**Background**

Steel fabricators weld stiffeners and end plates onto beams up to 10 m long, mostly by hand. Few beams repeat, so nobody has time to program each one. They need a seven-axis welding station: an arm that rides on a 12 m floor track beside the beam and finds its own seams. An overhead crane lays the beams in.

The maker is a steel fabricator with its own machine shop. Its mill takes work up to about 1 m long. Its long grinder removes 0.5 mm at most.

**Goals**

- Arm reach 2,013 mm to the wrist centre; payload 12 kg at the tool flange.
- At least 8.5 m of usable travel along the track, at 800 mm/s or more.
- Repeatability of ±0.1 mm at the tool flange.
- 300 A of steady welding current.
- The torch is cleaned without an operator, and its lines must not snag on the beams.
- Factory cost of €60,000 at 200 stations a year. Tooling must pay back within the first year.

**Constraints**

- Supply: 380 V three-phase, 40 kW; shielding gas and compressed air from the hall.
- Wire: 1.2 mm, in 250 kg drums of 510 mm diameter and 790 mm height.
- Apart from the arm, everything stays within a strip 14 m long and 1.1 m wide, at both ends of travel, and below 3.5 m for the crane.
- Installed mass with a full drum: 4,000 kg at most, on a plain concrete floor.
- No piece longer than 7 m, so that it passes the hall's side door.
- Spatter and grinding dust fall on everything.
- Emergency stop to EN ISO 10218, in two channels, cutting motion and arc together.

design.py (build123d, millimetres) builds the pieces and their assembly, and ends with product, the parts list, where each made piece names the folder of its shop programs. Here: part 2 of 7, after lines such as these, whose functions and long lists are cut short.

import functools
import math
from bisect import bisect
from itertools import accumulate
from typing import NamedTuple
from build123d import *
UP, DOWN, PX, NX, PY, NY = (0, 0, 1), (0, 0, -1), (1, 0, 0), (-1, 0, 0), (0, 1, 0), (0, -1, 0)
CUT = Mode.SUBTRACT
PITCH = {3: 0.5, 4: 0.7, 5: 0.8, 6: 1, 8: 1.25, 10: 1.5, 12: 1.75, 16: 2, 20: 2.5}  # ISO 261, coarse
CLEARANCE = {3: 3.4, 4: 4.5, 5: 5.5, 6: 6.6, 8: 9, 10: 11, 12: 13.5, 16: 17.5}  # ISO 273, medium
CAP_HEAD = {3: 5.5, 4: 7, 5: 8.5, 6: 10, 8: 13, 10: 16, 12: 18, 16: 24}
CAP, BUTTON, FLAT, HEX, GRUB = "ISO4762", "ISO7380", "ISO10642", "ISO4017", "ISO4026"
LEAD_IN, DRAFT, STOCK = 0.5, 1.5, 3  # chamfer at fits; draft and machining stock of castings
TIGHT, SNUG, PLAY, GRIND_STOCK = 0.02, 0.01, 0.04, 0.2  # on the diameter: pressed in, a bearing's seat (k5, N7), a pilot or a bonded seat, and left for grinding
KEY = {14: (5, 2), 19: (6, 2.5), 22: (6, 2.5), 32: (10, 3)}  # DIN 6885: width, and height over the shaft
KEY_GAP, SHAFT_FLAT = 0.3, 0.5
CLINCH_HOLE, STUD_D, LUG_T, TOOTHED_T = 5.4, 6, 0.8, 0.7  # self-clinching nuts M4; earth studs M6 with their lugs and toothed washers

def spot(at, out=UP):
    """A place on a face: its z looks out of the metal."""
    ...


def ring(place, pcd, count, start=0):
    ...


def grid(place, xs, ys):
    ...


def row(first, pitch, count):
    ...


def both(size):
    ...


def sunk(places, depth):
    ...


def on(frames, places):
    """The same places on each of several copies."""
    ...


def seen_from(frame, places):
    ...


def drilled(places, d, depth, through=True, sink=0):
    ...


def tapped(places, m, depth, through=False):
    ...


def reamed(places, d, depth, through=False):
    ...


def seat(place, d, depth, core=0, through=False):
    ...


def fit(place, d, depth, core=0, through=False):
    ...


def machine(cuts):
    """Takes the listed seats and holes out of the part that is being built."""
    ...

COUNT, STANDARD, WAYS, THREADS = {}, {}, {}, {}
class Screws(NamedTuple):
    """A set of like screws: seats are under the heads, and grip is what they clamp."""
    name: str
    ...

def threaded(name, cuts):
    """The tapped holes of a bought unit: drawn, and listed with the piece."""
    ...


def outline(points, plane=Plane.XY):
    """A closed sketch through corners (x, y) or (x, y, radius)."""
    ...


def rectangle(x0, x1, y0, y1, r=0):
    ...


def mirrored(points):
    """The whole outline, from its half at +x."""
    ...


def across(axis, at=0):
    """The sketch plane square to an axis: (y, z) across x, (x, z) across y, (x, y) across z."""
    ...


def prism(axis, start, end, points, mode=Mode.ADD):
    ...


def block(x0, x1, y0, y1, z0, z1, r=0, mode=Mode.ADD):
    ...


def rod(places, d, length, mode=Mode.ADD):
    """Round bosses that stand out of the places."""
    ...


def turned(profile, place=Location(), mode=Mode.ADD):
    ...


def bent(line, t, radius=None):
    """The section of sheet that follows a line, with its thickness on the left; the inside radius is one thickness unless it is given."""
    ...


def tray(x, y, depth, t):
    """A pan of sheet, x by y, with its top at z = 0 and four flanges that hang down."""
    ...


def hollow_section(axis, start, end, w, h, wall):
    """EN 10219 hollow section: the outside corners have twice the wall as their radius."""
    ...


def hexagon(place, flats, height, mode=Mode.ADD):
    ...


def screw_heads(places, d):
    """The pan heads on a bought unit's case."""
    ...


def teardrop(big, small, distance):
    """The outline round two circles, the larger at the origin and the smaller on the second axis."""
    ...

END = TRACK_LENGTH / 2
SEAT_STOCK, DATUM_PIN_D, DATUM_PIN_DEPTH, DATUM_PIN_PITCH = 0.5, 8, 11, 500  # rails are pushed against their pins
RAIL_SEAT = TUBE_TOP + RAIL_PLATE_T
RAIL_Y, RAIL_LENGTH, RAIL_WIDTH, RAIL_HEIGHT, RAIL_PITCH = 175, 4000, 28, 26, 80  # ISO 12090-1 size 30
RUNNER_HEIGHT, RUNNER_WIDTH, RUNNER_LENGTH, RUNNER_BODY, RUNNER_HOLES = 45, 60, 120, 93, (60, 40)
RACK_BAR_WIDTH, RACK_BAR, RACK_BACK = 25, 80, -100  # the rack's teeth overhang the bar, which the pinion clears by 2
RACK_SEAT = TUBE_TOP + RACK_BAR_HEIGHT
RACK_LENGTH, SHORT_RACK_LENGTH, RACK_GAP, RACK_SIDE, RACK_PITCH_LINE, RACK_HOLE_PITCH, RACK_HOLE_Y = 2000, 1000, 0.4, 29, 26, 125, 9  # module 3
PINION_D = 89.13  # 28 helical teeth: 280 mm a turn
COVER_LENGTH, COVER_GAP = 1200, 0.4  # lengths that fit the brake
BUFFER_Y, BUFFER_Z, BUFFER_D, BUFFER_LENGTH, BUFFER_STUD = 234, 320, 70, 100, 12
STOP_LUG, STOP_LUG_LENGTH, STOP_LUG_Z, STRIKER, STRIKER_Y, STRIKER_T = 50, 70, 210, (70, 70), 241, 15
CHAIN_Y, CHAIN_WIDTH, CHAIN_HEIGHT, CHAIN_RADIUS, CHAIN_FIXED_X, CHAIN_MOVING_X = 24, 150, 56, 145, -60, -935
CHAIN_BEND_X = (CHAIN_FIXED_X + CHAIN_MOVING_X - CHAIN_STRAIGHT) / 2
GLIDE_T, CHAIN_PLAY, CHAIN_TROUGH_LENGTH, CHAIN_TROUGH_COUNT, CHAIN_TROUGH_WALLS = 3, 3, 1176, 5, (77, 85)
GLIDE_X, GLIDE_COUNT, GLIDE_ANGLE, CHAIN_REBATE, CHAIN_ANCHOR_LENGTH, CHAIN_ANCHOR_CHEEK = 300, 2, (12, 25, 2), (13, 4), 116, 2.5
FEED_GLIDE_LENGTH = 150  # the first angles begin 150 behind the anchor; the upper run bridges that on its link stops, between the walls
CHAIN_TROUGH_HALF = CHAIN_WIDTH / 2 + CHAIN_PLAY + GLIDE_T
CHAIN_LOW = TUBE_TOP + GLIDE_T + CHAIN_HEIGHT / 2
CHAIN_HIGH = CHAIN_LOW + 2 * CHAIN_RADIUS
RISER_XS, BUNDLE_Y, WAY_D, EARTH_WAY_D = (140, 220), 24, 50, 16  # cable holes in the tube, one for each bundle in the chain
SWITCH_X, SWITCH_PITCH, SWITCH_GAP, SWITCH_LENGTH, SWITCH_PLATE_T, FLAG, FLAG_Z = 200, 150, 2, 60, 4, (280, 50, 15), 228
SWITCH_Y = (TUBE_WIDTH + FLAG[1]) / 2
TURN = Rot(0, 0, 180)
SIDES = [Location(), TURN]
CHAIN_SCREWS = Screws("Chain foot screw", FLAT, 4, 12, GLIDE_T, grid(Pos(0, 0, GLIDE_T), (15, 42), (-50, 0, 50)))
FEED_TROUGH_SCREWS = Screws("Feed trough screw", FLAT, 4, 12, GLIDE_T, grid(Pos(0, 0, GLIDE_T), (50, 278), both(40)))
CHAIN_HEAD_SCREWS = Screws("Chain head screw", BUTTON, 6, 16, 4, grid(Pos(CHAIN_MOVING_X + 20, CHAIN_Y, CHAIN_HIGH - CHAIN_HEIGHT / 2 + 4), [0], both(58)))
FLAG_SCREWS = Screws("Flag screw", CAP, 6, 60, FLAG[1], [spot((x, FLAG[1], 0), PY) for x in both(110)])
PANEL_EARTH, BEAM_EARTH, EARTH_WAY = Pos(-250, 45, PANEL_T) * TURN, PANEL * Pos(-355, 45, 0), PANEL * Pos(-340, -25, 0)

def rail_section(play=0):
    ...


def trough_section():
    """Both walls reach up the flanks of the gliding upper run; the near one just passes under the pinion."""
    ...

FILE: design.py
def make_feed_trough():
    """Carries the walls past the chain's anchor and the holes where its cables come up."""
    start, rim = CHAIN_TROUGH_COUNT * CHAIN_TROUGH_LENGTH - END, WAY_D / 2 + 8
    with BuildPart() as part:
        prism("x", start + COVER_GAP / 2, GLIDE_X - COVER_GAP / 2, trough_section())
        block(start, 0, *both(CHAIN_TROUGH_HALF), 0, 2 * GLIDE_T + 1, mode=CUT)
        block(RISER_XS[0] - rim, RISER_XS[1] + rim, *both(BUNDLE_Y + rim), 0, GLIDE_T, 10, CUT)
        machine(FEED_TROUGH_SCREWS.clear())
    return part.part


def make_glide(length):
    """Spot-welded inside a trough's wall, it carries one flank of the upper run where that sags past the end of the lower run."""
    (lip, leg, t), wall, top = GLIDE_ANGLE, CHAIN_TROUGH_HALF - GLIDE_T, GLIDE_T + CHAIN_HEIGHT + CHAIN_REBATE[1]
    with BuildPart() as part:
        prism("x", *both((length - COVER_GAP) / 2), bent([(wall, top - leg), (wall, top), (wall - lip, top)], t))
    return part.part


def make_chain_glide():
    return make_glide(CHAIN_TROUGH_LENGTH)


def make_feed_glide():
    return make_glide(FEED_GLIDE_LENGTH)


def make_chain_anchor():
    """The chain's fixed end bracket, screwed to the beam."""
    # the pivots of the last link in its cheeks are left out, like those of all links
    half, t = CHAIN_WIDTH / 2 + 0.1, CHAIN_ANCHOR_CHEEK
    with BuildPart() as part:
        block(*both(CHAIN_ANCHOR_LENGTH / 2), *both(half + t), 0, GLIDE_T)
        for y in (-half - t, half):
            prism("y", y, y + t, [(-CHAIN_ANCHOR_LENGTH / 2, 0), (CHAIN_ANCHOR_LENGTH / 2, 0), (0, CHAIN_HEIGHT - 4, 10), (-CHAIN_ANCHOR_LENGTH / 2, CHAIN_HEIGHT - 4, 20)])
        machine(CHAIN_SCREWS.clear())
    return part.part


def make_cable_chain():
    """The chain's moving part."""
    # the closed links are drawn as one piece
    def loop(inner, outer):
        """The band between two distances from the links' pivots."""
        with BuildSketch() as sketch:
            with Locations((CHAIN_BEND_X, CHAIN_LOW + CHAIN_RADIUS)):
                Circle(CHAIN_RADIUS + outer)
                Circle(CHAIN_RADIUS + inner, mode=CUT)
                Rectangle(2 * CHAIN_RADIUS, 4 * CHAIN_RADIUS, align=(Align.MIN, Align.CENTER), mode=CUT)
            for z, end in ((CHAIN_LOW - outer, CHAIN_FIXED_X), (CHAIN_HIGH + inner, CHAIN_MOVING_X)):
                with Locations((CHAIN_BEND_X, z)):
                    Rectangle(end - CHAIN_BEND_X, outer - inner, align=Align.MIN)
        return across("y", CHAIN_Y) * sketch.sketch

    half, (rebate, step) = CHAIN_HEIGHT / 2, CHAIN_REBATE
    with BuildPart() as part:
        extrude(loop(step - half, half), CHAIN_WIDTH / 2, both=True)
        extrude(loop(-half, step - half), CHAIN_WIDTH / 2 - rebate, both=True)
        extrude(loop(*both(half - 5)), CHAIN_WIDTH / 2 - rebate - 5, both=True, mode=CUT)
        sides = (CHAIN_Y - CHAIN_WIDTH / 2 + 6, CHAIN_Y + CHAIN_WIDTH / 2 - 6)
        block(CHAIN_MOVING_X, CHAIN_MOVING_X + 40, *sides, CHAIN_HIGH - half, CHAIN_HIGH - half + 4)
        machine(CHAIN_HEAD_SCREWS.clear())
    return part.part


def limit_flag_cuts():
    return FLAG_SCREWS.clear()


def make_limit_flag():
    with BuildPart() as part:
        block(*both(FLAG[0] / 2), 0, FLAG[1], *both(FLAG[2] / 2))
        machine(limit_flag_cuts())
    return part.part

# ---------------------------------------------------------------- motors

class Servo(NamedTuple):
    """An AC servo with brake and encoder. z = 0 is the flange's face, the shaft points down and the sockets toward +x."""
    flange: float
    pcd: float
    m: float
    pilot: float
    pilot_length: float
    shaft: float
    shaft_length: float
    plate: float
    body: float
    cap: float
    cap_d: float

    def screws(self, name, place, length):
        return Screws(name, CAP, self.m, length, self.plate, ring(place * Pos(0, 0, self.plate), self.pcd, 4, 45))

    def set_screw(self, name):
        """Holds a keyed hub on the shaft."""
        return Screws(name, GRUB, 6, 6, 0, [spot((0, self.shaft / 2 + 6, SET_SCREW_Z), PY)])

    def set_screw_thread(self, hub, place=Location()):
        return tapped([place * spot((0, hub / 2, SET_SCREW_Z), PY)], 6, (hub - self.shaft) / 2 + 1, True)

    def sockets(self):
        """Where the power plug and the encoder plug end."""
        return (self.flange * 0.68, 0, self.body * 0.8), (self.cap_d / 2 + self.flange * 0.14, 0, self.body + self.cap / 2)

    def rotor(self, gap=0):
        """Shaft, magnets, brake disc and encoder disc."""
        d, core, steps = self.shaft + 3, self.flange * 0.45, []
        for outside, z0, z1 in ((core, self.plate + 8, self.body * 0.68), (core * 1.25, self.body * 0.8, self.body * 0.85), (self.cap_d * 0.55, self.body + self.cap * 0.4, self.body + self.cap * 0.5)):
            steps += [(d + gap, z0 - gap), (outside + 4 * gap, z0 - gap), (outside + 4 * gap, z1 + gap), (d + gap, z1 + gap)]
        return [(d + gap, -self.pilot_length), *steps[:-1], (0, steps[-1][1])]


SET_SCREW_Z = -20
SERVO_3000 = Servo(130, 145, 8, 110, 5, 22, 57, 12, 142, 56, 76)
SERVO_1800 = Servo(130, 145, 8, 110, 5, 22, 57, 12, 130, 55, 85)
SERVO_1500 = Servo(110, 130, 8, 95, 4, 19, 55, 12, 110, 50, 78)
SERVO_400 = Servo(80, 90, 5, 70, 3, 14, 30, 8, 68, 28, 62)
SERVO_200 = Servo(60, 70, 4, 50, 3, 14, 30, 8, 78, 26, 52)


def make_servo(size, name=None):
    """With a name, the flange's holes are tapped."""
    half, groove = size.flange / 2, size.pcd / math.sqrt(8) - CAP_HEAD[size.m] / 2 - 1.5
    cut = (size.flange * math.sqrt(2) - size.pcd - 2.6 * size.m) / math.sqrt(2)
    holes = ring(Pos(0, 0, size.plate), size.pcd, 4, 45)
    with BuildPart() as part:
        prism("z", 0, size.plate, mirrored([(half - cut, -half), (half, cut - half), (half, half - cut), (half - cut, half)]))
        corner = [(groove, half, 2), (groove, groove, size.m / 2), (half, groove, 2)]
        prism("z", size.plate, size.body, mirrored([*[(x, -y, r) for x, y, r in corner], *corner[::-1]]))
        for z in (size.body * 0.3, size.body * 0.7):  # seams between end shield, stator and brake
            with BuildSketch(Plane.XY.offset(z)) as seam:
                Rectangle(size.flange + 2, size.flange + 2)
                Rectangle(size.flange - 2, size.flange - 2, mode=CUT)
            extrude(seam.sketch, 1.5, mode=CUT)
        if size.flange > 100:  # flutes along the stator's housing
            with Locations(*[Rot(0, 0, turn) * Pos(half, y, size.body * 0.5) for turn in row(0, 90, 4) for y in both(groove / 2)]):
                Box(4, groove / 3, size.body * 0.4 - 8, mode=CUT)
        turned([(0, -size.pilot_length), (size.pilot - PLAY, -size.pilot_length, LEAD_IN), (size.pilot - PLAY, 0), (0, 0)])
        turned([(0, size.body), (size.cap_d + 6, size.body), (size.cap_d + 6, size.body + 6), (size.cap_d, size.body + 6), (size.cap_d - 4, size.body + size.cap, 5), (0, size.body + size.cap)])
        for (x, y, z), d in zip(size.sockets(), (size.flange * 0.24, size.flange * 0.18)):
            rod(spot((x, y, z), NX), d, x - size.cap_d * 0.4)
        turned([(0, -size.pilot_length), *size.rotor(0.1)], mode=CUT)
        rod(Pos(0, 0, -size.pilot_length), size.shaft + 17, 1, CUT)  # recess of the shaft's seal
        if name:
            threaded(name, tapped(holes, size.m, size.plate, True))
        else:
            machine(drilled(holes, CLEARANCE[size.m], size.plate))
    return part.part


def key(d, z0, z1, mode=Mode.ADD):
    width, height = KEY[d]
    block(0, d / 2 + height + KEY_GAP * (mode == CUT), *both(width / 2), z0, z1, mode=mode)


def keyed_bore(d, z0, z1, play=SNUG):
    rod(Pos(0, 0, z0), d + play, z1 - z0, CUT)
    key(d, z0, z1, CUT)


def flat_outline(d, z0, z1):
    """What a flat takes off a small shaft, seen along x."""
    return outline(rectangle(*both(d), z0, z1), across("x", d / 2 - SHAFT_FLAT))


def flat(d, z0, z1):
    extrude(flat_outline(d, z0, z1), d, dir=PX, mode=CUT)


def flatted_bore(d, z0, z1):
    with BuildSketch() as hole:
        Circle((d + PLAY) / 2)
        split(bisect_by=Plane.YZ.offset((d + PLAY) / 2 - SHAFT_FLAT), keep=Keep.BOTTOM)
    extrude(Pos(0, 0, z0) * hole.sketch, z1 - z0, dir=UP, mode=CUT)


def make_rotor(size):
    with BuildPart() as part:
        turned([(0, -size.shaft_length), (size.shaft, -size.shaft_length, LEAD_IN), (size.shaft, -size.pilot_length), *size.rotor()])
        key(size.shaft, 2 - size.shaft_length, -size.pilot_length - 6)
    return part.part


class Cycloid(NamedTuple):
    """A cycloidal reducer with its angular-contact pair. z = 0 is the carrier's face, and the input comes from above."""
    outside: float
    pilot: float
    carrier: float
    bore: float
    length: float
    flange: tuple
    o_ring: float  # the groove's place on the pilot

    def hub_ring(self):
        """Bore of the O-ring in the carrier's face."""
        return self.bore + 16

    def waist(self, gap=0):
        return [(self.carrier + gap, 22 + gap), (self.carrier - 14 + gap, 29 + gap), (self.carrier - 14 + gap, self.length - 22 - gap), (self.carrier + gap, self.length - 15 - gap)]


O_RING_CORD, O_RING_GROOVE = 3, (2.4, 4.2)  # ISO 3601: depth and width


def make_cycloid_case(size, screws):
    (z0, z1), pilot, (deep, wide) = size.flange, size.pilot - PLAY, O_RING_GROOVE
    with BuildPart() as part:
        turned([(pilot, 10, 1), (pilot, z0), (size.outside, z0, 1), (size.outside, z1, 1), (pilot, z1), (pilot, size.length, 1),
                (size.carrier + 0.1, size.length), *size.waist(0.1)[::-1], (size.carrier + 0.1, 10)])
        turned(rectangle_section(size.pilot - 2 * deep, size.pilot, size.o_ring - wide / 2, size.o_ring + wide / 2), mode=CUT)
        machine(drilled([Pos(p.position.X, p.position.Y, z1) for p in screws.seats], CLEARANCE[screws.m], z1 - z0))
    return part.part


def rectangle_section(bore, outside, z0, z1):
    return [(bore, z0), (outside, z0), (outside, z1), (bore, z1)]


def make_cycloid_carrier(name, size, screws):
    with BuildPart() as part:
        turned([(size.bore, 0), (size.carrier - PLAY, 0, LEAD_IN), (size.carrier - PLAY, 22), *size.waist()[1:], (size.carrier, size.length), (size.bore, size.length)])
        (deep, wide), outside = O_RING_GROOVE, size.hub_ring() + 2 * O_RING_CORD
        turned(rectangle_section(outside - 2 * wide, outside, 0, deep), mode=CUT)
        threaded(name, screws.thread())
    return part.part


def make_input_gear(name, servo, hub, gear, length):
    """The reducer's input gear on its motor's shaft; z = 0 is the motor's face."""
    start, end = -servo.pilot_length, -servo.shaft_length - 4
    with BuildPart() as part:
        turned([(0, start), (hub, start, LEAD_IN), (hub, end, 1), (gear * 0.8, end), (gear * 0.8, 16 - length), (gear, 16 - length), (gear, -length, 1), (0, -length)])
        keyed_bore(servo.shaft, -servo.shaft_length - 1, start)
        threaded(name, servo.set_screw_thread(hub))
    return part.part


def make_lip_seal(shaft, bore, width):
    """Its open side, at +z, faces the grease; its lip is drawn a little into the shaft."""
    middle = (shaft + bore) / 2
    with BuildPart() as part:
        turned([(bore + 0.04, 0, 0.3), (bore + 0.04, width, 0.3), (bore - 3, width), (bore - 3, 1.5), (middle, 1.5), (shaft + 2, width - 1), (shaft - 0.08, width - 1.5), (shaft + 1.5, 0)])
    return part.part


BELT_PITCH, BELT_T = 3, 1.2  # 3GT


def pulley_d(teeth):
    return round(teeth * BELT_PITCH / math.pi - 0.76, 2)


def pulley_set_screw(name):
    return Screws(name, GRUB, 4, 5, 0, [spot((0, SERVO_200.shaft / 2 + 5, -8.5), PY)])


def make_pulley(teeth, bore, width, hub=0, hub_d=0, name=None):
    """z = 0 is the middle of the belt; the hub points down. A motor's pulley has a key and a set screw, the others a flat."""
    d, half = pulley_d(teeth), width / 2 + 0.3
    with BuildPart() as part:
        with BuildSketch(Plane.XY.offset(-half)) as sketch:
            Circle(d / 2)
            with PolarLocations(d / 2 - 0.3, teeth):
                Circle(0.85, mode=CUT)
        extrude(sketch.sketch, 2 * half)
        rod([Pos(0, 0, half), Pos(0, 0, -half - 0.7)], d + 3, 0.7)
        if hub:
            rod(Pos(0, 0, -half - 0.7 - hub), hub_d, hub)
        if bore in KEY:
            keyed_bore(bore, -half - 0.7 - hub, half + 0.7)
            threaded(name, pulley_set_screw(name).thread(5.5))
        else:
            flatted_bore(bore, -half - 0.7 - hub, half + 0.7)
    return part.part


def make_belt(teeth, other_teeth, distance, width):
    """Round two pulleys, the first at the origin and the other on +y."""
    radius, other = pulley_d(teeth) / 2, pulley_d(other_teeth) / 2
    with BuildPart() as part:
        extrude(teardrop(radius + BELT_T, other + BELT_T, distance), width / 2, both=True)
        extrude(teardrop(radius, other, distance), width / 2, both=True, mode=CUT)
    return part.part


def belt_place(first, other, y):
    """Where a belt lies that joins two pulleys (x, z) across y; and their distance."""
    way = Vector(other[0] - first[0], 0, other[1] - first[1])
    return Plane((first[0], y, first[1]), way.cross(Vector(PY)), PY).location, way.length


# ---------------------------------------------------------------- carriage and deck (z = 0 is the deck's top)

DECK_Z, CARRIAGE_PLATE, DECK_PLATE, SKIRT_T, SKIRT_DEPTH = 440, 25, 20, 3, 200
DECK_T, PEDESTAL_SEAT = DECK_PLATE - SEAT_STOCK, 2  # what is left of the plates over their machined seats, and the depth of the seat on top
NOSE_X, JOINT_X, TAIL_X, CARRIAGE_HALF, DECK_HALF = -630, 200, 1510, 350, 450
NOSE_NOTCH, TAIL_NOTCH = (325, 55), (325, 26)  # half width, and what is left above; the deck's tail passes over the right end plate
BLOCK_XS, BLOCK_LENGTH, BLOCK_RISER, BLOCK_DROP, BLOCK_FOOT, BLOCK_T = (-475, -295, JOINT_X, 775, 955), 100, (297, 337), (212, 255), (258, 290), 26  # two pairs share the arm, and two the deck's tail
DECK_RIB, DECK_RIB_Y = (1260, 10, 150), 360  # a flat on edge behind each skirt carries the deck's tail and the drum
RUNNER_TOP = RAIL_SEAT + RUNNER_HEIGHT
DRIVE_X, DRIVE_Y = 40, RACK_BACK + RACK_PITCH_LINE + PINION_D / 2
MOUNT, MOUNT_T, GEARBOX_SIDE, GEARBOX_PILOT, GEARBOX_PCD, GEARBOX_LENGTH, GEARBOX_SHAFT, TRACK_RATIO = (270, 210), 20, 115, 110, 130, 165, 32, 15
PINION_Z, PINION_WIDTH = RACK_SEAT - DECK_Z, 30
ARM_X = -405
PEDESTAL_HEIGHT, PEDESTAL_FOOT, PEDESTAL_FOOT_T, PEDESTAL_TOP, PEDESTAL_TOP_PLATE = 310, (410, 450), 15, (420, 450), 20
PEDESTAL_TOP_T, PEDESTAL_FOOT_PLATE = PEDESTAL_TOP_PLATE - SEAT_STOCK, 20  # both ends are faced
COLUMN, COLUMN_HEIGHT = (200, 350, 8), PEDESTAL_HEIGHT - PEDESTAL_FOOT_T - PEDESTAL_TOP_T
GUSSET_T, GUSSET_Y, GUSSET_FOOT, GUSSET_HEAD = 10, 115, 95, 45
BOOM, BOOM_END, CHAIN_BOX = (100, 100, 4), -800, (160, 100, 4)
BOOM_Z = CHAIN_HIGH - CHAIN_HEIGHT / 2 - CHAIN_BOX[2] + CHAIN_BOX[1] / 2 - DECK_Z
POST, POST_X, POST_TOP, CLEANER_LEAN, SHELF_T = (80, 80, 4), -748, 400, 29, 6
DUCT_X, DUCT_DEPTH, DUCT_SIZE, TROUGH_SIZE, TROUGH_HEIGHT, TROUGH_X, COWL_T = -108, 84, (PEDESTAL_HEIGHT, 450), (300, 690), 68, 45, 2
WELDER_X, WELDER_Y, WELDER_LENGTH, WELDER_WIDTH, PLINTH_HEIGHT, PLINTH_TAB_Y, COOLER_TOP, WELDER_TOP = 515, -230, 560, 300, 80, 55, 322, 788
CABINET_X, CABINET_Y, CABINET_LIFT, CABINET_SIZE, CABINET_T = 660, 200, 70, (480, 486, 572), 2
MAST_X, MAST_Y, MAST, MAST_HEIGHT, MAST_FOOT, MAST_CAP, MAST_PLATE_T = 962, -58, (90, 90, 4), 2245, 146, 130, 10
STUB, STUB_HEIGHT, JIB, JIB_LENGTH, JIB_Z, LAMP_PLATE, LAMP_PLATE_T = (60, 60, 3), 90, (40, 50, 3), 290, 55, 70, 5
DRUM_X, DRUM_Y, DRUM_D, DRUM_HEIGHT, HOOD_HEIGHT = 1250, 175, 510, 790, 240
RIM_D, RIM_Z = DRUM_D + 8, (DRUM_HEIGHT - 12, DRUM_HEIGHT + 4)
FENCE_T, FENCE_RADIUS, FENCE_HEIGHT, FENCE_CORNER = 6, 258, 225, 150
MAT_T = 3  # keeps the drum from sliding in an emergency stop
GREASE_WAY, GREASE_WAY_D, BRUSH, CARRIAGE_EARTH = (-25, 195), 32, spot((-70, 0, -MOUNT_T), DOWN), Pos(20, 180, 0)
SWITCH_WAY = (90, 305)

CARRIAGE = Pos(0, 0, DECK_Z)
BLOCKS = [Pos(x, 0, 0) * side for x in BLOCK_XS for side in SIDES]
RUNNERS = [Pos(x, side * RAIL_Y, RAIL_SEAT) * Rot(0, 0, 180 * (x > JOINT_X)) for x in BLOCK_XS for side in (1, -1)]  # their nipples look inward
STRIKERS = [spot((x + way * BLOCK_LENGTH / 2, y, BUFFER_Z), (way, 0, 0)) for x, way in ((BLOCK_XS[0], -1), (BLOCK_XS[-1], 1)) for y in both(STRIKER_Y)]
DECK_RIBS = [Pos((JOINT_X + TAIL_X) / 2, y, -DECK_PLATE) for y in both(DECK_RIB_Y)]
SWITCH_PLATE = Pos(SWITCH_X, 0, 0)
SWITCH_SEATS = [Pos(x, SWITCH_Y, BLOCK_FOOT[0]) for x in both(SWITCH_PITCH / 2)]
DRIVE = Pos(DRIVE_X, DRIVE_Y, -DECK_T)
TRACK_MOTOR = DRIVE * Pos(0, 0, GEARBOX_LENGTH)
PEDESTAL = Pos(ARM_X, 0, 0)
GUSSETS = [side * Pos(COLUMN[0] / 2, y, PEDESTAL_FOOT_T) for side in SIDES for y in both(GUSSET_Y)]
CLEANER = Pos(POST_X, CHAIN_Y, POST_TOP) * Rot(0, -CLEANER_LEAN, 0) * Pos(0, 0, SHELF_T)
TROUGH = Pos(TROUGH_X, 0, TROUGH_HEIGHT)
PUMP, POWER_BOX, POWER_BOX_SIZE, TROUGH_EARTH = Pos(-70, 270, 0), Pos(42, 220, 0), (126, 230, 110), Pos(136, 200, 0) * Rot(0, 0, 90)  # on the trough
GLAND_32, GLAND_16, SUPPLY_D, SUPPLY_WAY_D = (36, 30), (20, 22), 22, 32  # EN 62444 glands M32 and M16, across flats and length; the supply cable, and its grommets' holes
GLANDS = {"in": (spot((-POWER_BOX_SIZE[0] / 2, -80, 40), NX), GLAND_32), "out": (spot((POWER_BOX_SIZE[0] / 2, 80, 40), PX), GLAND_32),
          "trough": (spot((POWER_BOX_SIZE[0] / 2, 40, 40), PX), GLAND_16), "carriage": (spot((-25, -40, 0), DOWN), GLAND_16)}  # one for each cable and earth lead
DUCT_WAY = spot((DUCT_X - COWL_T, *tuple((TROUGH * POWER_BOX * GLANDS["in"][0]).position)[1:]), PX)
TROUGH_WAY = Pos(GREASE_WAY[0] - TROUGH_X, GREASE_WAY[1], -COWL_T)
WELDER = Pos(WELDER_X, WELDER_Y, 0)
CABINET = Pos(CABINET_X, CABINET_Y, CABINET_LIFT)
MAST_BASE = Pos(MAST_X, MAST_Y, 0)
MAST_HEAD = MAST_BASE * Pos(0, 0, MAST_HEIGHT + MAST_PLATE_T)
FENCE = Pos(DRUM_X, DRUM_Y, 0)
DRUM = FENCE * Pos(0, 0, MAT_T)

RUNNER_SCREWS = Screws("Runner screw", CAP, 8, 25, BLOCK_T - 9, grid(Pos(0, RAIL_Y, RUNNER_TOP + BLOCK_T - 9), both(RUNNER_HOLES[0] / 2), both(RUNNER_HOLES[1] / 2)))
BLOCK_SCREWS = Screws("Block screw", FLAT, 12, 40, DECK_T, grid(Pos(0, sum(BLOCK_RISER) / 2, DECK_Z), both(30), [0]))
STRIKER_SCREWS = Screws("Striker screw", FLAT, 6, 25, STRIKER_T, grid(Pos(0, 0, STRIKER_T), [0], both(16)))
SWITCH_PLATE_SCREWS = Screws("Switch plate screw", BUTTON, 5, 12, SWITCH_PLATE_T, [spot((x, SWITCH_Y + 10, BLOCK_FOOT[0] - SWITCH_PLATE_T), DOWN) for x in both(20)])
MOUNT_SCREWS = Screws("Mount screw", CAP, 12, 40, DECK_T + 2.5, grid(Pos(DRIVE_X, DRIVE_Y, 2.5), both(110), both(80)))
GEARBOX_SCREWS = Screws("Gearbox screw", CAP, 8, 35, MOUNT_T, ring(spot((0, 0, -MOUNT_T), DOWN), GEARBOX_PCD, 4, 45))
PINION_SCREW = Screws("Pinion screw", HEX, 12, 25, 5, [spot((0, 0, PINION_Z + DECK_T - 4), DOWN)])
EARTH_SCREW = Screws("Earth screw", CAP, 6, 10, LUG_T + TOOTHED_T, [CARRIAGE_EARTH * Pos(0, 0, LUG_T + TOOTHED_T)])
BEAM_EARTH_SCREW = Screws("Beam earth screw", CAP, 6, 10, LUG_T + TOOTHED_T, [BEAM_EARTH * Pos(0, 0, LUG_T + TOOTHED_T)])
TRACK_MOTOR_SCREWS = SERVO_1800.screws("Track motor screw", Pos(0, 0, GEARBOX_LENGTH), 25)
PEDESTAL_SCREWS = Screws("Pedestal screw", CAP, 16, 40, PEDESTAL_FOOT_T + PEDESTAL_SEAT, grid(Pos(0, 0, PEDESTAL_FOOT_T), both(160), both(185)))
PEDESTAL_DOWELS = [Pos(x, -60, -PEDESTAL_SEAT) for x in both(170)]
BASE_PLATE_T = 22
BASE_SCREWS = Screws("Base screw", CAP, 16, 40, BASE_PLATE_T - 2, grid(Pos(0, 0, BASE_PLATE_T - 2), both(140), both(140)))
BASE_DOWELS = [spot((x, -152, 0), DOWN) for x in both(95)]
CLEANER_SCREWS = Screws("Cleaner screw", CAP, 6, 16, SHELF_T, grid(spot((-64, 0, -SHELF_T), DOWN), [0], both(40)))
DUCT_SCREWS = Screws("Duct screw", BUTTON, 6, 12, COWL_T, grid(Pos(DUCT_X - 55, 0, COWL_T), [0], both(185)))
TROUGH_SCREWS = Screws("Trough screw", BUTTON, 6, 10, COWL_T, grid(Location(), both(120), both(150)))
PUMP_SCREWS = Screws("Pump screw", BUTTON, 5, 12, COWL_T, grid(spot((0, 0, -COWL_T), DOWN), both(30), [0]))
POWER_BOX_SCREWS = Screws("Power box screw", BUTTON, 5, 12, COWL_T, grid(spot((0, 0, -COWL_T), DOWN), both(45), both(95)))
WELDER_SCREWS = Screws("Plinth screw", CAP, 8, 16, 4, grid(Pos(0, 0, 4), both(WELDER_LENGTH / 2 + 12), both(PLINTH_TAB_Y)))
CABINET_SCREWS = Screws("Cabinet screw", CAP, 8, 85, CABINET_LIFT + CABINET_T, grid(Pos(0, 0, CABINET_T), both(185), both(200)))
MAST_SCREWS = Screws("Mast screw", CAP, 10, 25, MAST_PLATE_T, grid(Pos(0, 0, MAST_PLATE_T), both(58), both(58)))
LAMP_SCREWS = Screws("Lamp screw", CAP, 4, 10, 5, ring(Pos(0, 0, STUB_HEIGHT + LAMP_PLATE_T + 5), 42, 2))
JIB_EYES = [spot((0, y, JIB_Z - JIB[1] / 2), DOWN) for y in (175, 250)]
SKIRT_Z = -DECK_T / 2
skirt_screws = functools.partial(Screws, kind=FLAT, m=4, length=12, grip=SKIRT_T)
NOSE_SCREWS = skirt_screws("Nose skirt screw", seats=[spot((NOSE_X, y, SKIRT_Z), NX) for y in (-260, 0, 260)])
TAIL_SCREWS = skirt_screws("Tail skirt screw", seats=[spot((TAIL_X, y, SKIRT_Z), PX) for y in (-400, -130, 130, 400)])
FLANK_SCREWS = skirt_screws("Flank skirt screw", seats=[spot((x, -CARRIAGE_HALF, SKIRT_Z), NY) for x in row((NOSE_X + JOINT_X) / 2 - 250, 250, 3)])
FLANKS = [Location(), Pos(NOSE_X + JOINT_X, 0, 0) * TURN]
DECK_SCREWS = skirt_screws("Deck skirt screw", seats=[spot((x, side * DECK_HALF, SKIRT_Z), (0, side, 0)) for side in both(1) for x in row(JOINT_X + 110, 350, 4)])


def make_runner_block():
    """ISO 12090-1 size 30, long, with end caps, wipers and a grease nipple; z = 0 is the rail's foot."""
    half = RUNNER_WIDTH / 2
    with BuildPart() as part:
        prism("x", *both(RUNNER_BODY / 2), rectangle(-half, half, 6, RUNNER_HEIGHT, 1))
        prism("x", *both(RUNNER_LENGTH / 2), rectangle(1 - half, half - 1, 6.5, RUNNER_HEIGHT - 2, 2))
        rod(spot((RUNNER_LENGTH / 2, 0, 35), PX), 7, 10)
        screw_heads([spot((way * RUNNER_LENGTH / 2, y, z), (way, 0, 0)) for way in both(1) for y in both(half - 8) for z in (15, 35)], 5)
        prism("x", *both(RUNNER_LENGTH), rail_section(0.04), CUT)
        threaded("Runner block", RUNNER_SCREWS.inside(Pos(0, RAIL_Y, RAIL_SEAT)).thread())
    return part.part


def l_block_outline(stock=0):
    (r0, r1), (d0, d1), (low, high), inner = BLOCK_RISER, BLOCK_DROP, BLOCK_FOOT, RAIL_Y - RUNNER_WIDTH / 2 - 2
    under, top, head = RUNNER_TOP - STOCK, RUNNER_TOP + BLOCK_T, DECK_Z - DECK_T + stock
    return [(inner, under), (d0, under, 3), (d0, low, 8), (r1, low, 8), (r1, head), (r0, head), (r0, high, 8), (d1, high, 8), (d1, top, 8), (inner, top)]


def runner_seat():
    return rectangle(*both(BLOCK_LENGTH / 2 + 15), RAIL_Y - RUNNER_WIDTH / 2 - 8, RAIL_Y + RUNNER_WIDTH / 2 + 0.1)


def l_block_cuts():
    return RUNNER_SCREWS.clear(counterbore=9) + BLOCK_SCREWS.thread() + SWITCH_PLATE_SCREWS.thread()


def l_block_end_cuts():
    ends = [spot((way * BLOCK_LENGTH / 2, STRIKER_Y, BUFFER_Z), (way, 0, 0)) for way in both(1)]
    return STRIKER_SCREWS.at(on(ends, STRIKER_SCREWS.seats)).thread()


def make_l_block():
    """It reaches from the runner block under the cover's lip and up to the plate."""
    with BuildPart() as part:
        prism("x", *both(BLOCK_LENGTH / 2), l_block_outline())
        prism("z", RUNNER_TOP - STOCK, RUNNER_TOP, runner_seat(), CUT)
        machine(l_block_cuts() + l_block_end_cuts())
    return part.part


def make_striker():
    """Meets the buffer ahead of the runner block's end cap."""
    with BuildPart() as part:
        block(*both(STRIKER[0] / 2), *both(STRIKER[1] / 2), 0, STRIKER_T, 10)
        machine(STRIKER_SCREWS.clear())
    return part.part


def make_switch_plate():
    with BuildPart() as part:
        block(*both(SWITCH_PITCH / 2 + 15), SWITCH_Y - 14, SWITCH_Y + 22, BLOCK_FOOT[0] - SWITCH_PLATE_T, BLOCK_FOOT[0], 6)
        machine(SWITCH_PLATE_SCREWS.clear() + drilled(SWITCH_SEATS, 12.5, SWITCH_PLATE_T))
    return part.part


def block_holes(x0, x1):
    return BLOCK_SCREWS.at([p for p in seen_from(CARRIAGE, on(BLOCKS, BLOCK_SCREWS.seats)) if x0 < p.position.X < x1]).clear()


def block_seats(x0, x1):
    """Cut into the underside for the L blocks' heads."""
    reach, inner, outer = BLOCK_LENGTH / 2 + 8, BLOCK_RISER[0] - 6, BLOCK_RISER[1] + 22
    return [rectangle(x - reach, x + reach, *sorted((side * inner, side * outer)), 11) for side in both(1) for x in BLOCK_XS if x0 <= x <= x1]


def mount_seat():
    x, y = (size / 2 + 4 for size in MOUNT)
    return rectangle(DRIVE_X - x, DRIVE_X + x, DRIVE_Y - y, DRIVE_Y + y, 11)


def pedestal_seat():
    x, y = (size / 2 + 3 for size in PEDESTAL_FOOT)
    return rectangle(ARM_X - x, ARM_X + x, -y, y, 11)


def carriage_plate_cuts():
    studs = tapped(sunk(on([TROUGH], TROUGH_SCREWS.seats), TROUGH_HEIGHT), 6, 12)
    skirts = NOSE_SCREWS.thread() + FLANK_SCREWS.at(on(FLANKS, FLANK_SCREWS.seats)).thread()
    drive = drilled(sunk(MOUNT_SCREWS.seats, 2.5), 16, DECK_T)  # the wide holes let the backlash be set
    pedestal = PEDESTAL_SCREWS.inside(PEDESTAL.inverse()).thread(CARRIAGE_PLATE - PEDESTAL_SEAT) + reamed(on([PEDESTAL], PEDESTAL_DOWELS), 10, 12)
    ways = drilled([Pos(*GREASE_WAY)], GREASE_WAY_D, CARRIAGE_PLATE) + drilled([Pos(*SWITCH_WAY)], 20, CARRIAGE_PLATE, sink=22)
    return block_holes(NOSE_X, JOINT_X) + pedestal + drive + studs + skirts + DUCT_SCREWS.thread() + EARTH_SCREW.thread() + ways


def make_carriage_plate(machined=True):
    with BuildPart() as part:
        block(NOSE_X + SKIRT_T, JOINT_X, *both(CARRIAGE_HALF - SKIRT_T), -CARRIAGE_PLATE, 0)
        block(DRIVE_X - 72, DRIVE_X + 72, DRIVE_Y - 72, DRIVE_Y + 72, -CARRIAGE_PLATE, 0, 15, CUT)
        if machined:
            for points in [*block_seats(NOSE_X, JOINT_X), mount_seat()]:
                prism("z", -CARRIAGE_PLATE, -DECK_T, points, CUT)
            prism("z", -PEDESTAL_SEAT, 0, pedestal_seat(), CUT)
            machine(carriage_plate_cuts())
    return part.part


def deck_seats():
    """Ground from end to end beside the ribs, since the deck is too long for the mill"""
    inner, outer = BLOCK_RISER[0] - 6, BLOCK_RISER[1] + 6
    return [rectangle(JOINT_X, TAIL_X, *sorted((side * inner, side * outer))) for side in both(1)]


def deck_plate_cuts():
    standing = [c for screws, frame in ((WELDER_SCREWS, WELDER), (CABINET_SCREWS, CABINET), (MAST_SCREWS, MAST_BASE)) for c in screws.inside(frame.inverse()).thread(DECK_PLATE) if c.place.position.X > JOINT_X]
    return block_holes(JOINT_X, TAIL_X) + TAIL_SCREWS.thread() + DECK_SCREWS.thread() + standing


def make_deck_plate(machined=True):
    inner, outer = CARRIAGE_HALF - SKIRT_T, DECK_HALF - SKIRT_T
    half = [(JOINT_X, inner), (JOINT_X + SKIRT_T + 1, inner), (JOINT_X + SKIRT_T + 1, outer, 5), (TAIL_X - SKIRT_T, outer)]
    with BuildPart() as part:
        prism("z", -DECK_PLATE, 0, half + [(p[0], -p[1], *p[2:]) for p in reversed(half)])
        if machined:
            for points in deck_seats():
                prism("z", -DECK_PLATE, -DECK_T, points, CUT)
            machine(deck_plate_cuts())
    return part.part


def make_deck_rib():
    """z = 0 is the edge that is stitch-welded under the deck."""
    length, t, depth = DECK_RIB
    with BuildPart() as part:
        block(*both(length / 2), *both(t / 2), -depth, 0)
    return part.part


def make_end_skirt(x, half, notch, screws):
    with BuildPart() as part:
        prism("x", x, x + SKIRT_T, mirrored([(half, 0), (half, -SKIRT_DEPTH), (notch[0], -SKIRT_DEPTH), (notch[0], -notch[1], 35)]))
        machine(screws.clear())
    return part.part


def make_nose_skirt():
    return make_end_skirt(NOSE_X, CARRIAGE_HALF - SKIRT_T, NOSE_NOTCH, NOSE_SCREWS)


def make_tail_skirt():
    return make_end_skirt(TAIL_X - SKIRT_T, DECK_HALF - SKIRT_T, TAIL_NOTCH, TAIL_SCREWS)


def make_flank_skirt():
    with BuildPart() as part:
        block(NOSE_X, JOINT_X, -CARRIAGE_HALF, SKIRT_T - CARRIAGE_HALF, -SKIRT_DEPTH, 0)
        machine(FLANK_SCREWS.clear())
    return part.part


def deck_skirt_cuts(side):
    return [c for c in DECK_SCREWS.clear() if c.place.position.Y * side > 0]


def make_near_deck_skirt():
    with BuildPart() as part:
        prism("z", -SKIRT_DEPTH, 0, bent([(JOINT_X, -CARRIAGE_HALF - 0.5), (JOINT_X, -DECK_HALF), (TAIL_X, -DECK_HALF)], SKIRT_T))
        machine(deck_skirt_cuts(-1))
    return part.part


def make_far_deck_skirt():
    with BuildPart() as part:
        add(mirror(make_near_deck_skirt(), Plane.XZ, mode=Mode.PRIVATE))
    return part.part


def drive_mount_cuts():
    return fit(Location(), GEARBOX_PILOT, MOUNT_T, GEARBOX_PILOT - 10, True) + drilled(ring(Location(), GEARBOX_PCD, 4, 45), CLEARANCE[GEARBOX_SCREWS.m], MOUNT_T) + MOUNT_SCREWS.inside(DRIVE).thread(MOUNT_T) + tapped([Pos(BRUSH.position.X, 0, 0)], 8, MOUNT_T, True)


def make_drive_mount(machined=True):
    with BuildPart() as part:
        block(*both(MOUNT[0] / 2), *both(MOUNT[1] / 2), -MOUNT_T, 0, 10)
        rod(Pos(0, 0, -MOUNT_T), GEARBOX_PILOT - 10, MOUNT_T, CUT)
        machine(drive_mount_cuts() * machined)
    return part.part

def make_track_gearbox():
    half, top = GEARBOX_SIDE / 2, GEARBOX_LENGTH
    with BuildPart() as part:
        turned([(0, -14), (GEARBOX_PILOT - PLAY, -14, LEAD_IN), (GEARBOX_PILOT - PLAY, 0), (112, 0), (112, top - 30), (0, top - 30)])
        block(-half, half, -half, half, 0, 26, 10)
        block(*both(SERVO_1800.flange / 2), *both(SERVO_1800.flange / 2), top - 30, top, 12)
        turned([(0, -14), (40.1, -14), (40.1, 29.9), (84.2, 29.9), (84.2, 60.1), (0, 60.1)], mode=CUT)
        turned([(0, 60.1), (20.2, 60.1), (20.2, 99.9), (40.1, 99.9), (40.1, top - 6), (SERVO_1800.pilot, top - 6), (SERVO_1800.pilot, top), (0, top)], mode=CUT)
        rod(spot((0, 0, top + SET_SCREW_Z), PY), 9, SERVO_1800.flange, CUT)  # the way to the input's set screw
        threaded("Track gearbox", GEARBOX_SCREWS.thread() + TRACK_MOTOR_SCREWS.thread())
    return part.part


def make_gearbox_output():
    end = PINION_Z + DECK_T
    with BuildPart() as part:
        turned([(0, end + 1), (GEARBOX_SHAFT, end + 1, LEAD_IN), (GEARBOX_SHAFT, end + 52), (40, end + 52), (40, 30), (84, 30), (84, 60), (0, 60)])
        key(GEARBOX_SHAFT, end + 3, end + 45)
        threaded("Gearbox output", PINION_SCREW.thread())  # DIN 332 centre hole
    return part.part


def make_gearbox_input():
    top = GEARBOX_LENGTH - SERVO_1800.pilot_length
    with BuildPart() as part:
        turned([(0, 60.5), (20, 60.5), (20, 100), (40, 100), (40, top - 1.5), (0, top - 1.5)])
        keyed_bore(SERVO_1800.shaft, GEARBOX_LENGTH - SERVO_1800.shaft_length - 1, top)
        threaded("Gearbox input", SERVO_1800.set_screw_thread(40, Pos(0, 0, GEARBOX_LENGTH)))
    return part.part


def make_track_pinion():
    """Drawn up to its pitch circle."""
    with BuildPart() as part:
        turned([(0, 0), (PINION_D - 0.2, 0, 1), (PINION_D - 0.2, PINION_WIDTH, 1), (47, PINION_WIDTH), (47, 52, LEAD_IN), (0, 52)])
        keyed_bore(GEARBOX_SHAFT, 0, 52)
    return part.part


def make_travel_switch():
    """z = 0 is the top of the switch plate."""
    tip = FLAG_Z + FLAG[2] / 2 + SWITCH_GAP - BLOCK_FOOT[0]
    with BuildPart() as part:
        turned([(0, tip), (10, tip), (10, tip + 3), (12, tip + 4), (12, tip + SWITCH_LENGTH, 1), (0, tip + SWITCH_LENGTH)])
    THREADS["Travel switch"] = [{"male": True, "d": 12, "pitch": 1, "from": [0, 0, tip + SWITCH_LENGTH - 1], "to": [0, 0, tip + 4]}]
    return part.part


def make_grease_brush():
    """Its felt greases the pinion's teeth."""
    reach = -BRUSH.position.X - PINION_D / 2
    with BuildPart() as part:
        turned([(0, -10), (8, -10, 0.6), (8, 0), (14, 0), (14, 60), (0, 60)])
        block(0, reach, -6, 6, 40, 60)
    THREADS["Grease brush"] = [{"male": True, "d": 8, "pitch": PITCH[8], "from": [0, 0, 0], "to": [0, 0, -10]}]
    return part.part


def pedestal_foot_cuts():
    return PEDESTAL_SCREWS.clear() + reamed([p * Rot(180, 0, 0) for p in PEDESTAL_DOWELS], 10, PEDESTAL_SCREWS.grip, True)


def make_pedestal_foot(machined=True):
    with BuildPart() as part:
        block(*both(PEDESTAL_FOOT[0] / 2), *both(PEDESTAL_FOOT[1] / 2), -PEDESTAL_SEAT if machined else PEDESTAL_FOOT_T - PEDESTAL_FOOT_PLATE, PEDESTAL_FOOT_T, 10)
        machine(pedestal_foot_cuts() * machined)
    return part.part


COLUMN_WAYS, COLUMN_WAY_D = [spot((side * COLUMN[0] / 2, CHAIN_Y + y, BOOM_Z - PEDESTAL_FOOT_T), (side, 0, 0)) for side in both(1) for y in both(BUNDLE_Y)], 42


def column_cuts():
    return [c for p in COLUMN_WAYS for c in seat(p, COLUMN_WAY_D, COLUMN[2], through=True)]


def make_pedestal_column():
    with BuildPart() as part:
        hollow_section("z", 0, COLUMN_HEIGHT, *COLUMN)
        machine(column_cuts())
    return part.part


def make_pedestal_gusset():
    with BuildPart() as part:
        prism("y", *both(GUSSET_T / 2), [(0, 12), (12, 0), (GUSSET_FOOT, 0), (GUSSET_FOOT, 15), (GUSSET_HEAD, COLUMN_HEIGHT), (12, COLUMN_HEIGHT), (0, COLUMN_HEIGHT - 12)])
    return part.part


HARNESS_WELL = rectangle(-32, 90, -32, 158, 25)  # the arm's harness dips through it into the column


def pedestal_top_cuts():
    for_the_driver = drilled([Pos(p.position.X, p.position.Y, 0) for p in PEDESTAL_SCREWS.seats], 25, PEDESTAL_TOP_T)
    return BASE_SCREWS.thread(PEDESTAL_TOP_T) + reamed([Rot(0, 0, -90) * Pos(p.position) for p in BASE_DOWELS], 10, 12) + for_the_driver


def make_pedestal_top():
    with BuildPart() as part:
        block(*both(PEDESTAL_TOP[0] / 2), *both(PEDESTAL_TOP[1] / 2), -PEDESTAL_TOP_T, 0, 10)
        prism("z", -PEDESTAL_TOP_T, 0, HARNESS_WELL, CUT)
        machine(pedestal_top_cuts())
    return part.part


BOOM_LENGTH, CHAIN_BOX_LENGTH, POST_HEIGHT = ARM_X - COLUMN[0] / 2 - BOOM_END, BOOM_END - CHAIN_MOVING_X, POST_TOP - BOOM_Z - BOOM[1] / 2
BOOM_PLACE, CHAIN_BOX_PLACE = Pos(BOOM_END, CHAIN_Y, BOOM_Z), Pos(CHAIN_MOVING_X, CHAIN_Y, BOOM_Z)


def boom_cuts():
    return seat(Pos(POST_X - BOOM_END, 0, BOOM[1] / 2), 40, BOOM[2], through=True)


def make_chain_boom():
    with BuildPart() as part:
        hollow_section("x", 0, BOOM_LENGTH, *BOOM)
        machine(boom_cuts())
    return part.part


def chain_box_cuts():
    screws = CHAIN_HEAD_SCREWS.inside(CARRIAGE * CHAIN_BOX_PLACE)
    return drilled([Pos(p.position.X, p.position.Y, CHAIN_BOX[1] / 2) for p in screws.seats], 13, CHAIN_BOX[2]) + screws.clear(CHAIN_BOX[2], screws.grip)


def make_chain_box():
    with BuildPart() as part:
        hollow_section("x", 0, CHAIN_BOX_LENGTH, *CHAIN_BOX)
        machine(chain_box_cuts())
    return part.part


def make_cleaner_post():
    with BuildPart() as part:
        hollow_section("z", 0, POST_HEIGHT + POST[0], *POST)
        split(bisect_by=Plane(Pos(0, 0, POST_HEIGHT) * Rot(0, -CLEANER_LEAN, 0)), keep=Keep.BOTTOM)
    return part.part


def make_cleaner_shelf():
    with BuildPart() as part:
        block(-120, 56, -60, 60, -SHELF_T, 0, 6)
        rod(Pos(-10, 0, -SHELF_T), 36, SHELF_T, CUT)
        machine(CLEANER_SCREWS.clear())
    return part.part


def make_torch_cleaner():
    """Housing, reamer motor, nozzle clamp, wire cutter and spatter tray."""
    with BuildPart() as part:
        prism("y", -55, 55, [(-76, 0), (14, 0), (14, 250, 6), (-10, 272, 6), (-10, 338, 6), (-118, 338, 6), (-118, 285), (-76, 285)])
        prism("y", -42, 42, [(-76, 215), (-76, 285), (-205, 285, 6), (-205, 115, 6), (-125, 115, 6), (-125, 215)])
        prism("y", -50, 50, [(-235, 0), (-76, 0), (-76, 8), (-235, 8)])
        prism("y", -50, 50, [(-235, 0), (-200, -85), (-135, -85), (-126, 0)])
        prism("y", -47, 47, [(-229, 8), (-197, -82), (-138, -82), (-129, 8)], CUT)
        rod(Pos(-165, 0, 235), 30, 50, CUT)
        rod(Pos(-165, 0, 235), 14, 42)
        rod([Pos(-100, y, 338) for y in both(25)], 8, 22)
        rod(spot((-118, 0, 312), NX), 30, 18)
        with Locations(*[(-31, y, z) for y in both(55) for z in (14, 240)]):
            Box(90, 2, 1.5, mode=CUT)  # seams of the side covers
        screw_heads([spot((x, side * 55, z), (0, side, 0)) for side in both(1) for x, z in ((-66, 26), (4, 26), (-66, 228), (4, 228), (-106, 326), (-22, 326))], 7)
        threaded("Torch cleaner", CLEANER_SCREWS.thread())
    return part.part


def make_cable_duct():
    """Shields the cables between the pedestal and the trough."""
    (height, width), back = DUCT_SIZE, DUCT_X - DUCT_DEPTH
    with BuildPart() as part:
        prism("y", *both(width / 2), bent([(back, 0), (DUCT_X, 0), (DUCT_X, height), (back, height)], COWL_T))
        prism("x", DUCT_X - COWL_T, DUCT_X, rectangle(-110, 150, 12, 62, 10), CUT)
        rod(DUCT_WAY, SUPPLY_WAY_D, COWL_T, CUT)
        machine(DUCT_SCREWS.clear() + drilled(sunk(DUCT_SCREWS.seats, COWL_T - height), 9, COWL_T))
    return part.part


def make_cable_trough():
    x, y = DRIVE_X - TROUGH_X, DRIVE_Y
    with BuildPart() as part:
        tray(*TROUGH_SIZE, TROUGH_HEIGHT, COWL_T)
        block(x - 75, x + 75, y - 75, y + 130, -COWL_T, 0, 12, CUT)
        rod(TROUGH_WAY, GREASE_WAY_D, COWL_T, CUT)
        rod(POWER_BOX * GLANDS["carriage"][0], GLAND_16[0] + 6, COWL_T, CUT)
        prism("x", *both(TROUGH_SIZE[0]), rectangle(-110, 150, -TROUGH_HEIGHT - 20, -12, 8), CUT)
        machine(TROUGH_SCREWS.clear() + PUMP_SCREWS.inside(PUMP.inverse()).clear() + POWER_BOX_SCREWS.inside(POWER_BOX.inverse()).clear() + drilled([TROUGH_EARTH], STUD_D, COWL_T))
    return part.part


def make_trough_spacer():
    height = TROUGH_HEIGHT - COWL_T
    with BuildPart() as part:
        hexagon(Location(), 10, height)
        rod(Pos(0, 0, -9), 6, 9)
        threaded("Trough spacer", tapped([Pos(0, 0, height)], 6, 12))
    THREADS["Trough spacer"].append({"male": True, "d": 6, "pitch": 1, "from": [0, 0, 0], "to": [0, 0, -9]})
    return part.part


def make_oil_pump():
    with BuildPart() as part:
        block(-45, 45, -45, 45, 0, 70, 8)
        turned([(0, 70), (84, 70), (84, 170), (90, 170), (90, 182, 3), (30, 182), (30, 192, 1), (0, 192)])
        threaded("Oil pump", PUMP_SCREWS.thread())
    return part.part


def make_power_box():
    """Here the chain's cable ends, on five terminals of 16 mm2 and the carriage's earth bar; it holds no switchgear."""
    (width, length, height), lid = POWER_BOX_SIZE, 15
    with BuildPart() as part:
        block(*both(width / 2), *both(length / 2), 0, height - lid, 8)
        block(*both(width / 2 + 1), *both(length / 2 + 1), height - lid, height, 9)
        screw_heads(grid(Pos(0, 0, height), both(width / 2 - 9), both(length / 2 - 9)), 8)
        for place, (flats, reach) in GLANDS.values():
            hexagon(place, flats, 6)
            turned([(0, 6), (flats - 1, 6), (flats - 1, reach, 3), (0, reach)], place)
        threaded("Power box", POWER_BOX_SCREWS.thread())
    return part.part


# the power source on its cooler: its front looks toward -x
WELDER_BACK, WELDER_SIDE, WELDER_BROW, LID_DROP, BEZEL_T = WELDER_LENGTH / 2, WELDER_WIDTH / 2, (-215, 640), 34, 20
CASE_SCREW_X, CASE_SCREW_Y, CASE_SCREW_D = WELDER_BACK - 15, WELDER_SIDE - 12, 10
FEEDER_SOCKET = (-38, COOLER_TOP + 100)


def make_cooler_plinth():
    with BuildPart() as part:
        for y, tab in zip(both(100), both(PLINTH_TAB_Y)):
            block(-WELDER_BACK - 24, WELDER_BACK + 24, tab - 20, tab + 20, 0, WELDER_SCREWS.grip)
            block(-WELDER_BACK, WELDER_BACK, y - 30, y + 30, 0, PLINTH_HEIGHT - 30)
        block(-WELDER_BACK, WELDER_BACK, *both(WELDER_SIDE + 3), PLINTH_HEIGHT - 30, PLINTH_HEIGHT, 4)
        screw_heads([spot((x, side * (WELDER_SIDE + 3), PLINTH_HEIGHT - 15), (0, side, 0)) for side in both(1) for x in both(CASE_SCREW_X)], 16)
        machine(WELDER_SCREWS.clear())
    return part.part


def make_cooler():
    with BuildPart() as part:
        block(-WELDER_BACK, WELDER_BACK, *both(WELDER_SIDE), PLINTH_HEIGHT, COOLER_TOP, 4)
        with Locations(*[(x, y, z) for x in (15, 112) for y in both(WELDER_SIDE) for z in row(PLINTH_HEIGHT + 24, 14, 13)]):
            Box(68, 8, 7, mode=CUT)
        rod([spot((WELDER_BACK, -110, z), PX) for z in (115, 165, 280)], 20, 26)
        prism("x", WELDER_BACK - 4, WELDER_BACK, rectangle(-60, 110, 110, 280, 20), CUT)
        with Locations(*[(WELDER_BACK - 4, y, z) for y in (-13, 63) for z in row(132, 14, 10)]):
            Box(8, 68, 7, mode=CUT)
        rod([spot((-WELDER_BACK, y, 150), NX) for y in both(40)], 18, 16)
        rod(spot((-WELDER_BACK, 0, 255), NX), 50, 18)
        screw_heads([spot((WELDER_BACK, y, z), PX) for y in both(CASE_SCREW_Y) for z in (PLINTH_HEIGHT + 12, COOLER_TOP - 32)], CASE_SCREW_D)
    return part.part


def welder_side():
    (x, z), top = WELDER_BROW, WELDER_TOP - LID_DROP
    return [(-WELDER_BACK, COOLER_TOP), (WELDER_BACK, COOLER_TOP), (WELDER_BACK, top), (x - 12, top), (-WELDER_BACK, z)]


def make_welder():
    with BuildPart() as part:
        prism("y", *both(WELDER_SIDE), welder_side())
        with Locations(*[(WELDER_BACK, y, z + 12 * (k % 2)) for k, y in enumerate(row(-10, 16, 9)) for z in row(COOLER_TOP + 52, 24, 12)]):
            Box(10, 11, 18, mode=CUT)
        screw_heads([spot((x, side * WELDER_SIDE, COOLER_TOP + 12), (0, side, 0)) for side in both(1) for x in (0, *both(CASE_SCREW_X))], CASE_SCREW_D)
        screw_heads([spot((WELDER_BACK, y, z), PX) for y in both(CASE_SCREW_Y) for z in row(COOLER_TOP + 24, 196, 3)], CASE_SCREW_D)
        (x, z), top = WELDER_BROW, WELDER_TOP - LID_DROP
        controls = spot(((x - 12 - WELDER_BACK) / 2, 0, (z + top) / 2), tuple(Vector(z - top, 0, x - 12 + WELDER_BACK).normalized()))
        with Locations(controls * Pos(0, 18, 0)):
            Box(180, 36, 4, mode=CUT)
        rod(grid(controls, both(60), [-26]), 28, 14)
        prism("x", WELDER_BACK - 5, WELDER_BACK, rectangle(-125, -45, COOLER_TOP + 40, COOLER_TOP + 290, 8), CUT)
        prism("x", WELDER_BACK, WELDER_BACK + 26, rectangle(45, 115, 685, 740, 4))
        prism("x", WELDER_BACK, WELDER_BACK + 16, rectangle(-115, -45, 665, 745, 4))
        rod([spot((-WELDER_BACK, y, COOLER_TOP + 60), NX) for y in (-75, 0, 75)], 34, 18)
        rod(spot((-WELDER_BACK, *FEEDER_SOCKET), NX), 22, 18)
        with Locations(*[(-WELDER_BACK, 0, z) for z in row(COOLER_TOP + 130, 22, 8)]):
            Box(10, 200, 10, mode=CUT)
    return part.part


def make_welder_lid():
    low = WELDER_TOP - LID_DROP
    with BuildPart() as part:
        prism("x", WELDER_BROW[0] - 12, WELDER_BACK + 2, mirrored([(WELDER_SIDE, low), (WELDER_SIDE - 4, low + 12), (WELDER_SIDE - 45, WELDER_TOP, 15)]))
        for x in (WELDER_BROW[0] + 10, WELDER_BACK - 25):
            with Locations(spot((x, 0, WELDER_TOP + 22), PX)):
                Torus(19, 5)
    return part.part


def make_welder_bezel():
    """The front frames of welder and cooler."""
    (x, z), low = WELDER_BROW, WELDER_TOP - LID_DROP
    with BuildPart() as part:
        prism("y", *both(WELDER_SIDE), [(-WELDER_BACK, PLINTH_HEIGHT), (-WELDER_BACK, z), (x - 12, low), (x - 12, low + 22), (x - 32, low + 14, 8), (-WELDER_BACK - BEZEL_T - 4, z, 30), (-WELDER_BACK - BEZEL_T, COOLER_TOP + 6), (-WELDER_BACK - 8, COOLER_TOP), (-WELDER_BACK - BEZEL_T + 4, COOLER_TOP - 6), (-WELDER_BACK - BEZEL_T + 4, PLINTH_HEIGHT)])
        for z0, z1 in ((PLINTH_HEIGHT + 18, COOLER_TOP - 20), (COOLER_TOP + 20, z - 15), (z + 12, low - 8)):
            prism("x", -WELDER_BACK - 40, x, rectangle(*both(WELDER_SIDE - 22), z0, z1, 14), CUT)
    return part.part


def make_cooler_bumper():
    with BuildPart() as part:
        prism("y", *both(WELDER_SIDE), [(WELDER_BACK, COOLER_TOP - 18), (WELDER_BACK + 18, COOLER_TOP - 16, 4), (WELDER_BACK + 18, COOLER_TOP, 4), (WELDER_BACK, COOLER_TOP + 8)])
    return part.part


def make_mast_foot():
    with BuildPart() as part:
        block(*both(MAST_FOOT / 2), *both(MAST_FOOT / 2), 0, MAST_PLATE_T, 12)
        machine(MAST_SCREWS.clear())
    return part.part


MAST_PORT, MAST_PORT_D = spot((-MAST[0] / 2, 0, 35), NX), 16


def mast_cuts():
    return drilled([MAST_PORT], MAST_PORT_D, MAST[2])


def make_mast():
    with BuildPart() as part:
        hollow_section("z", 0, MAST_HEIGHT - MAST_PLATE_T, *MAST)
        machine(mast_cuts())
    return part.part


def make_mast_cap():
    with BuildPart() as part:
        block(*both(MAST_CAP / 2), *both(MAST_CAP / 2), -MAST_PLATE_T, 0, 8)
        rod(Pos(0, 0, -MAST_PLATE_T), 30, MAST_PLATE_T, CUT)
    return part.part


def make_mast_stub():
    with BuildPart() as part:
        hollow_section("z", 0, STUB_HEIGHT, *STUB)
    return part.part


def jib_cuts():
    return tapped(JIB_EYES, 6, JIB[2], True)
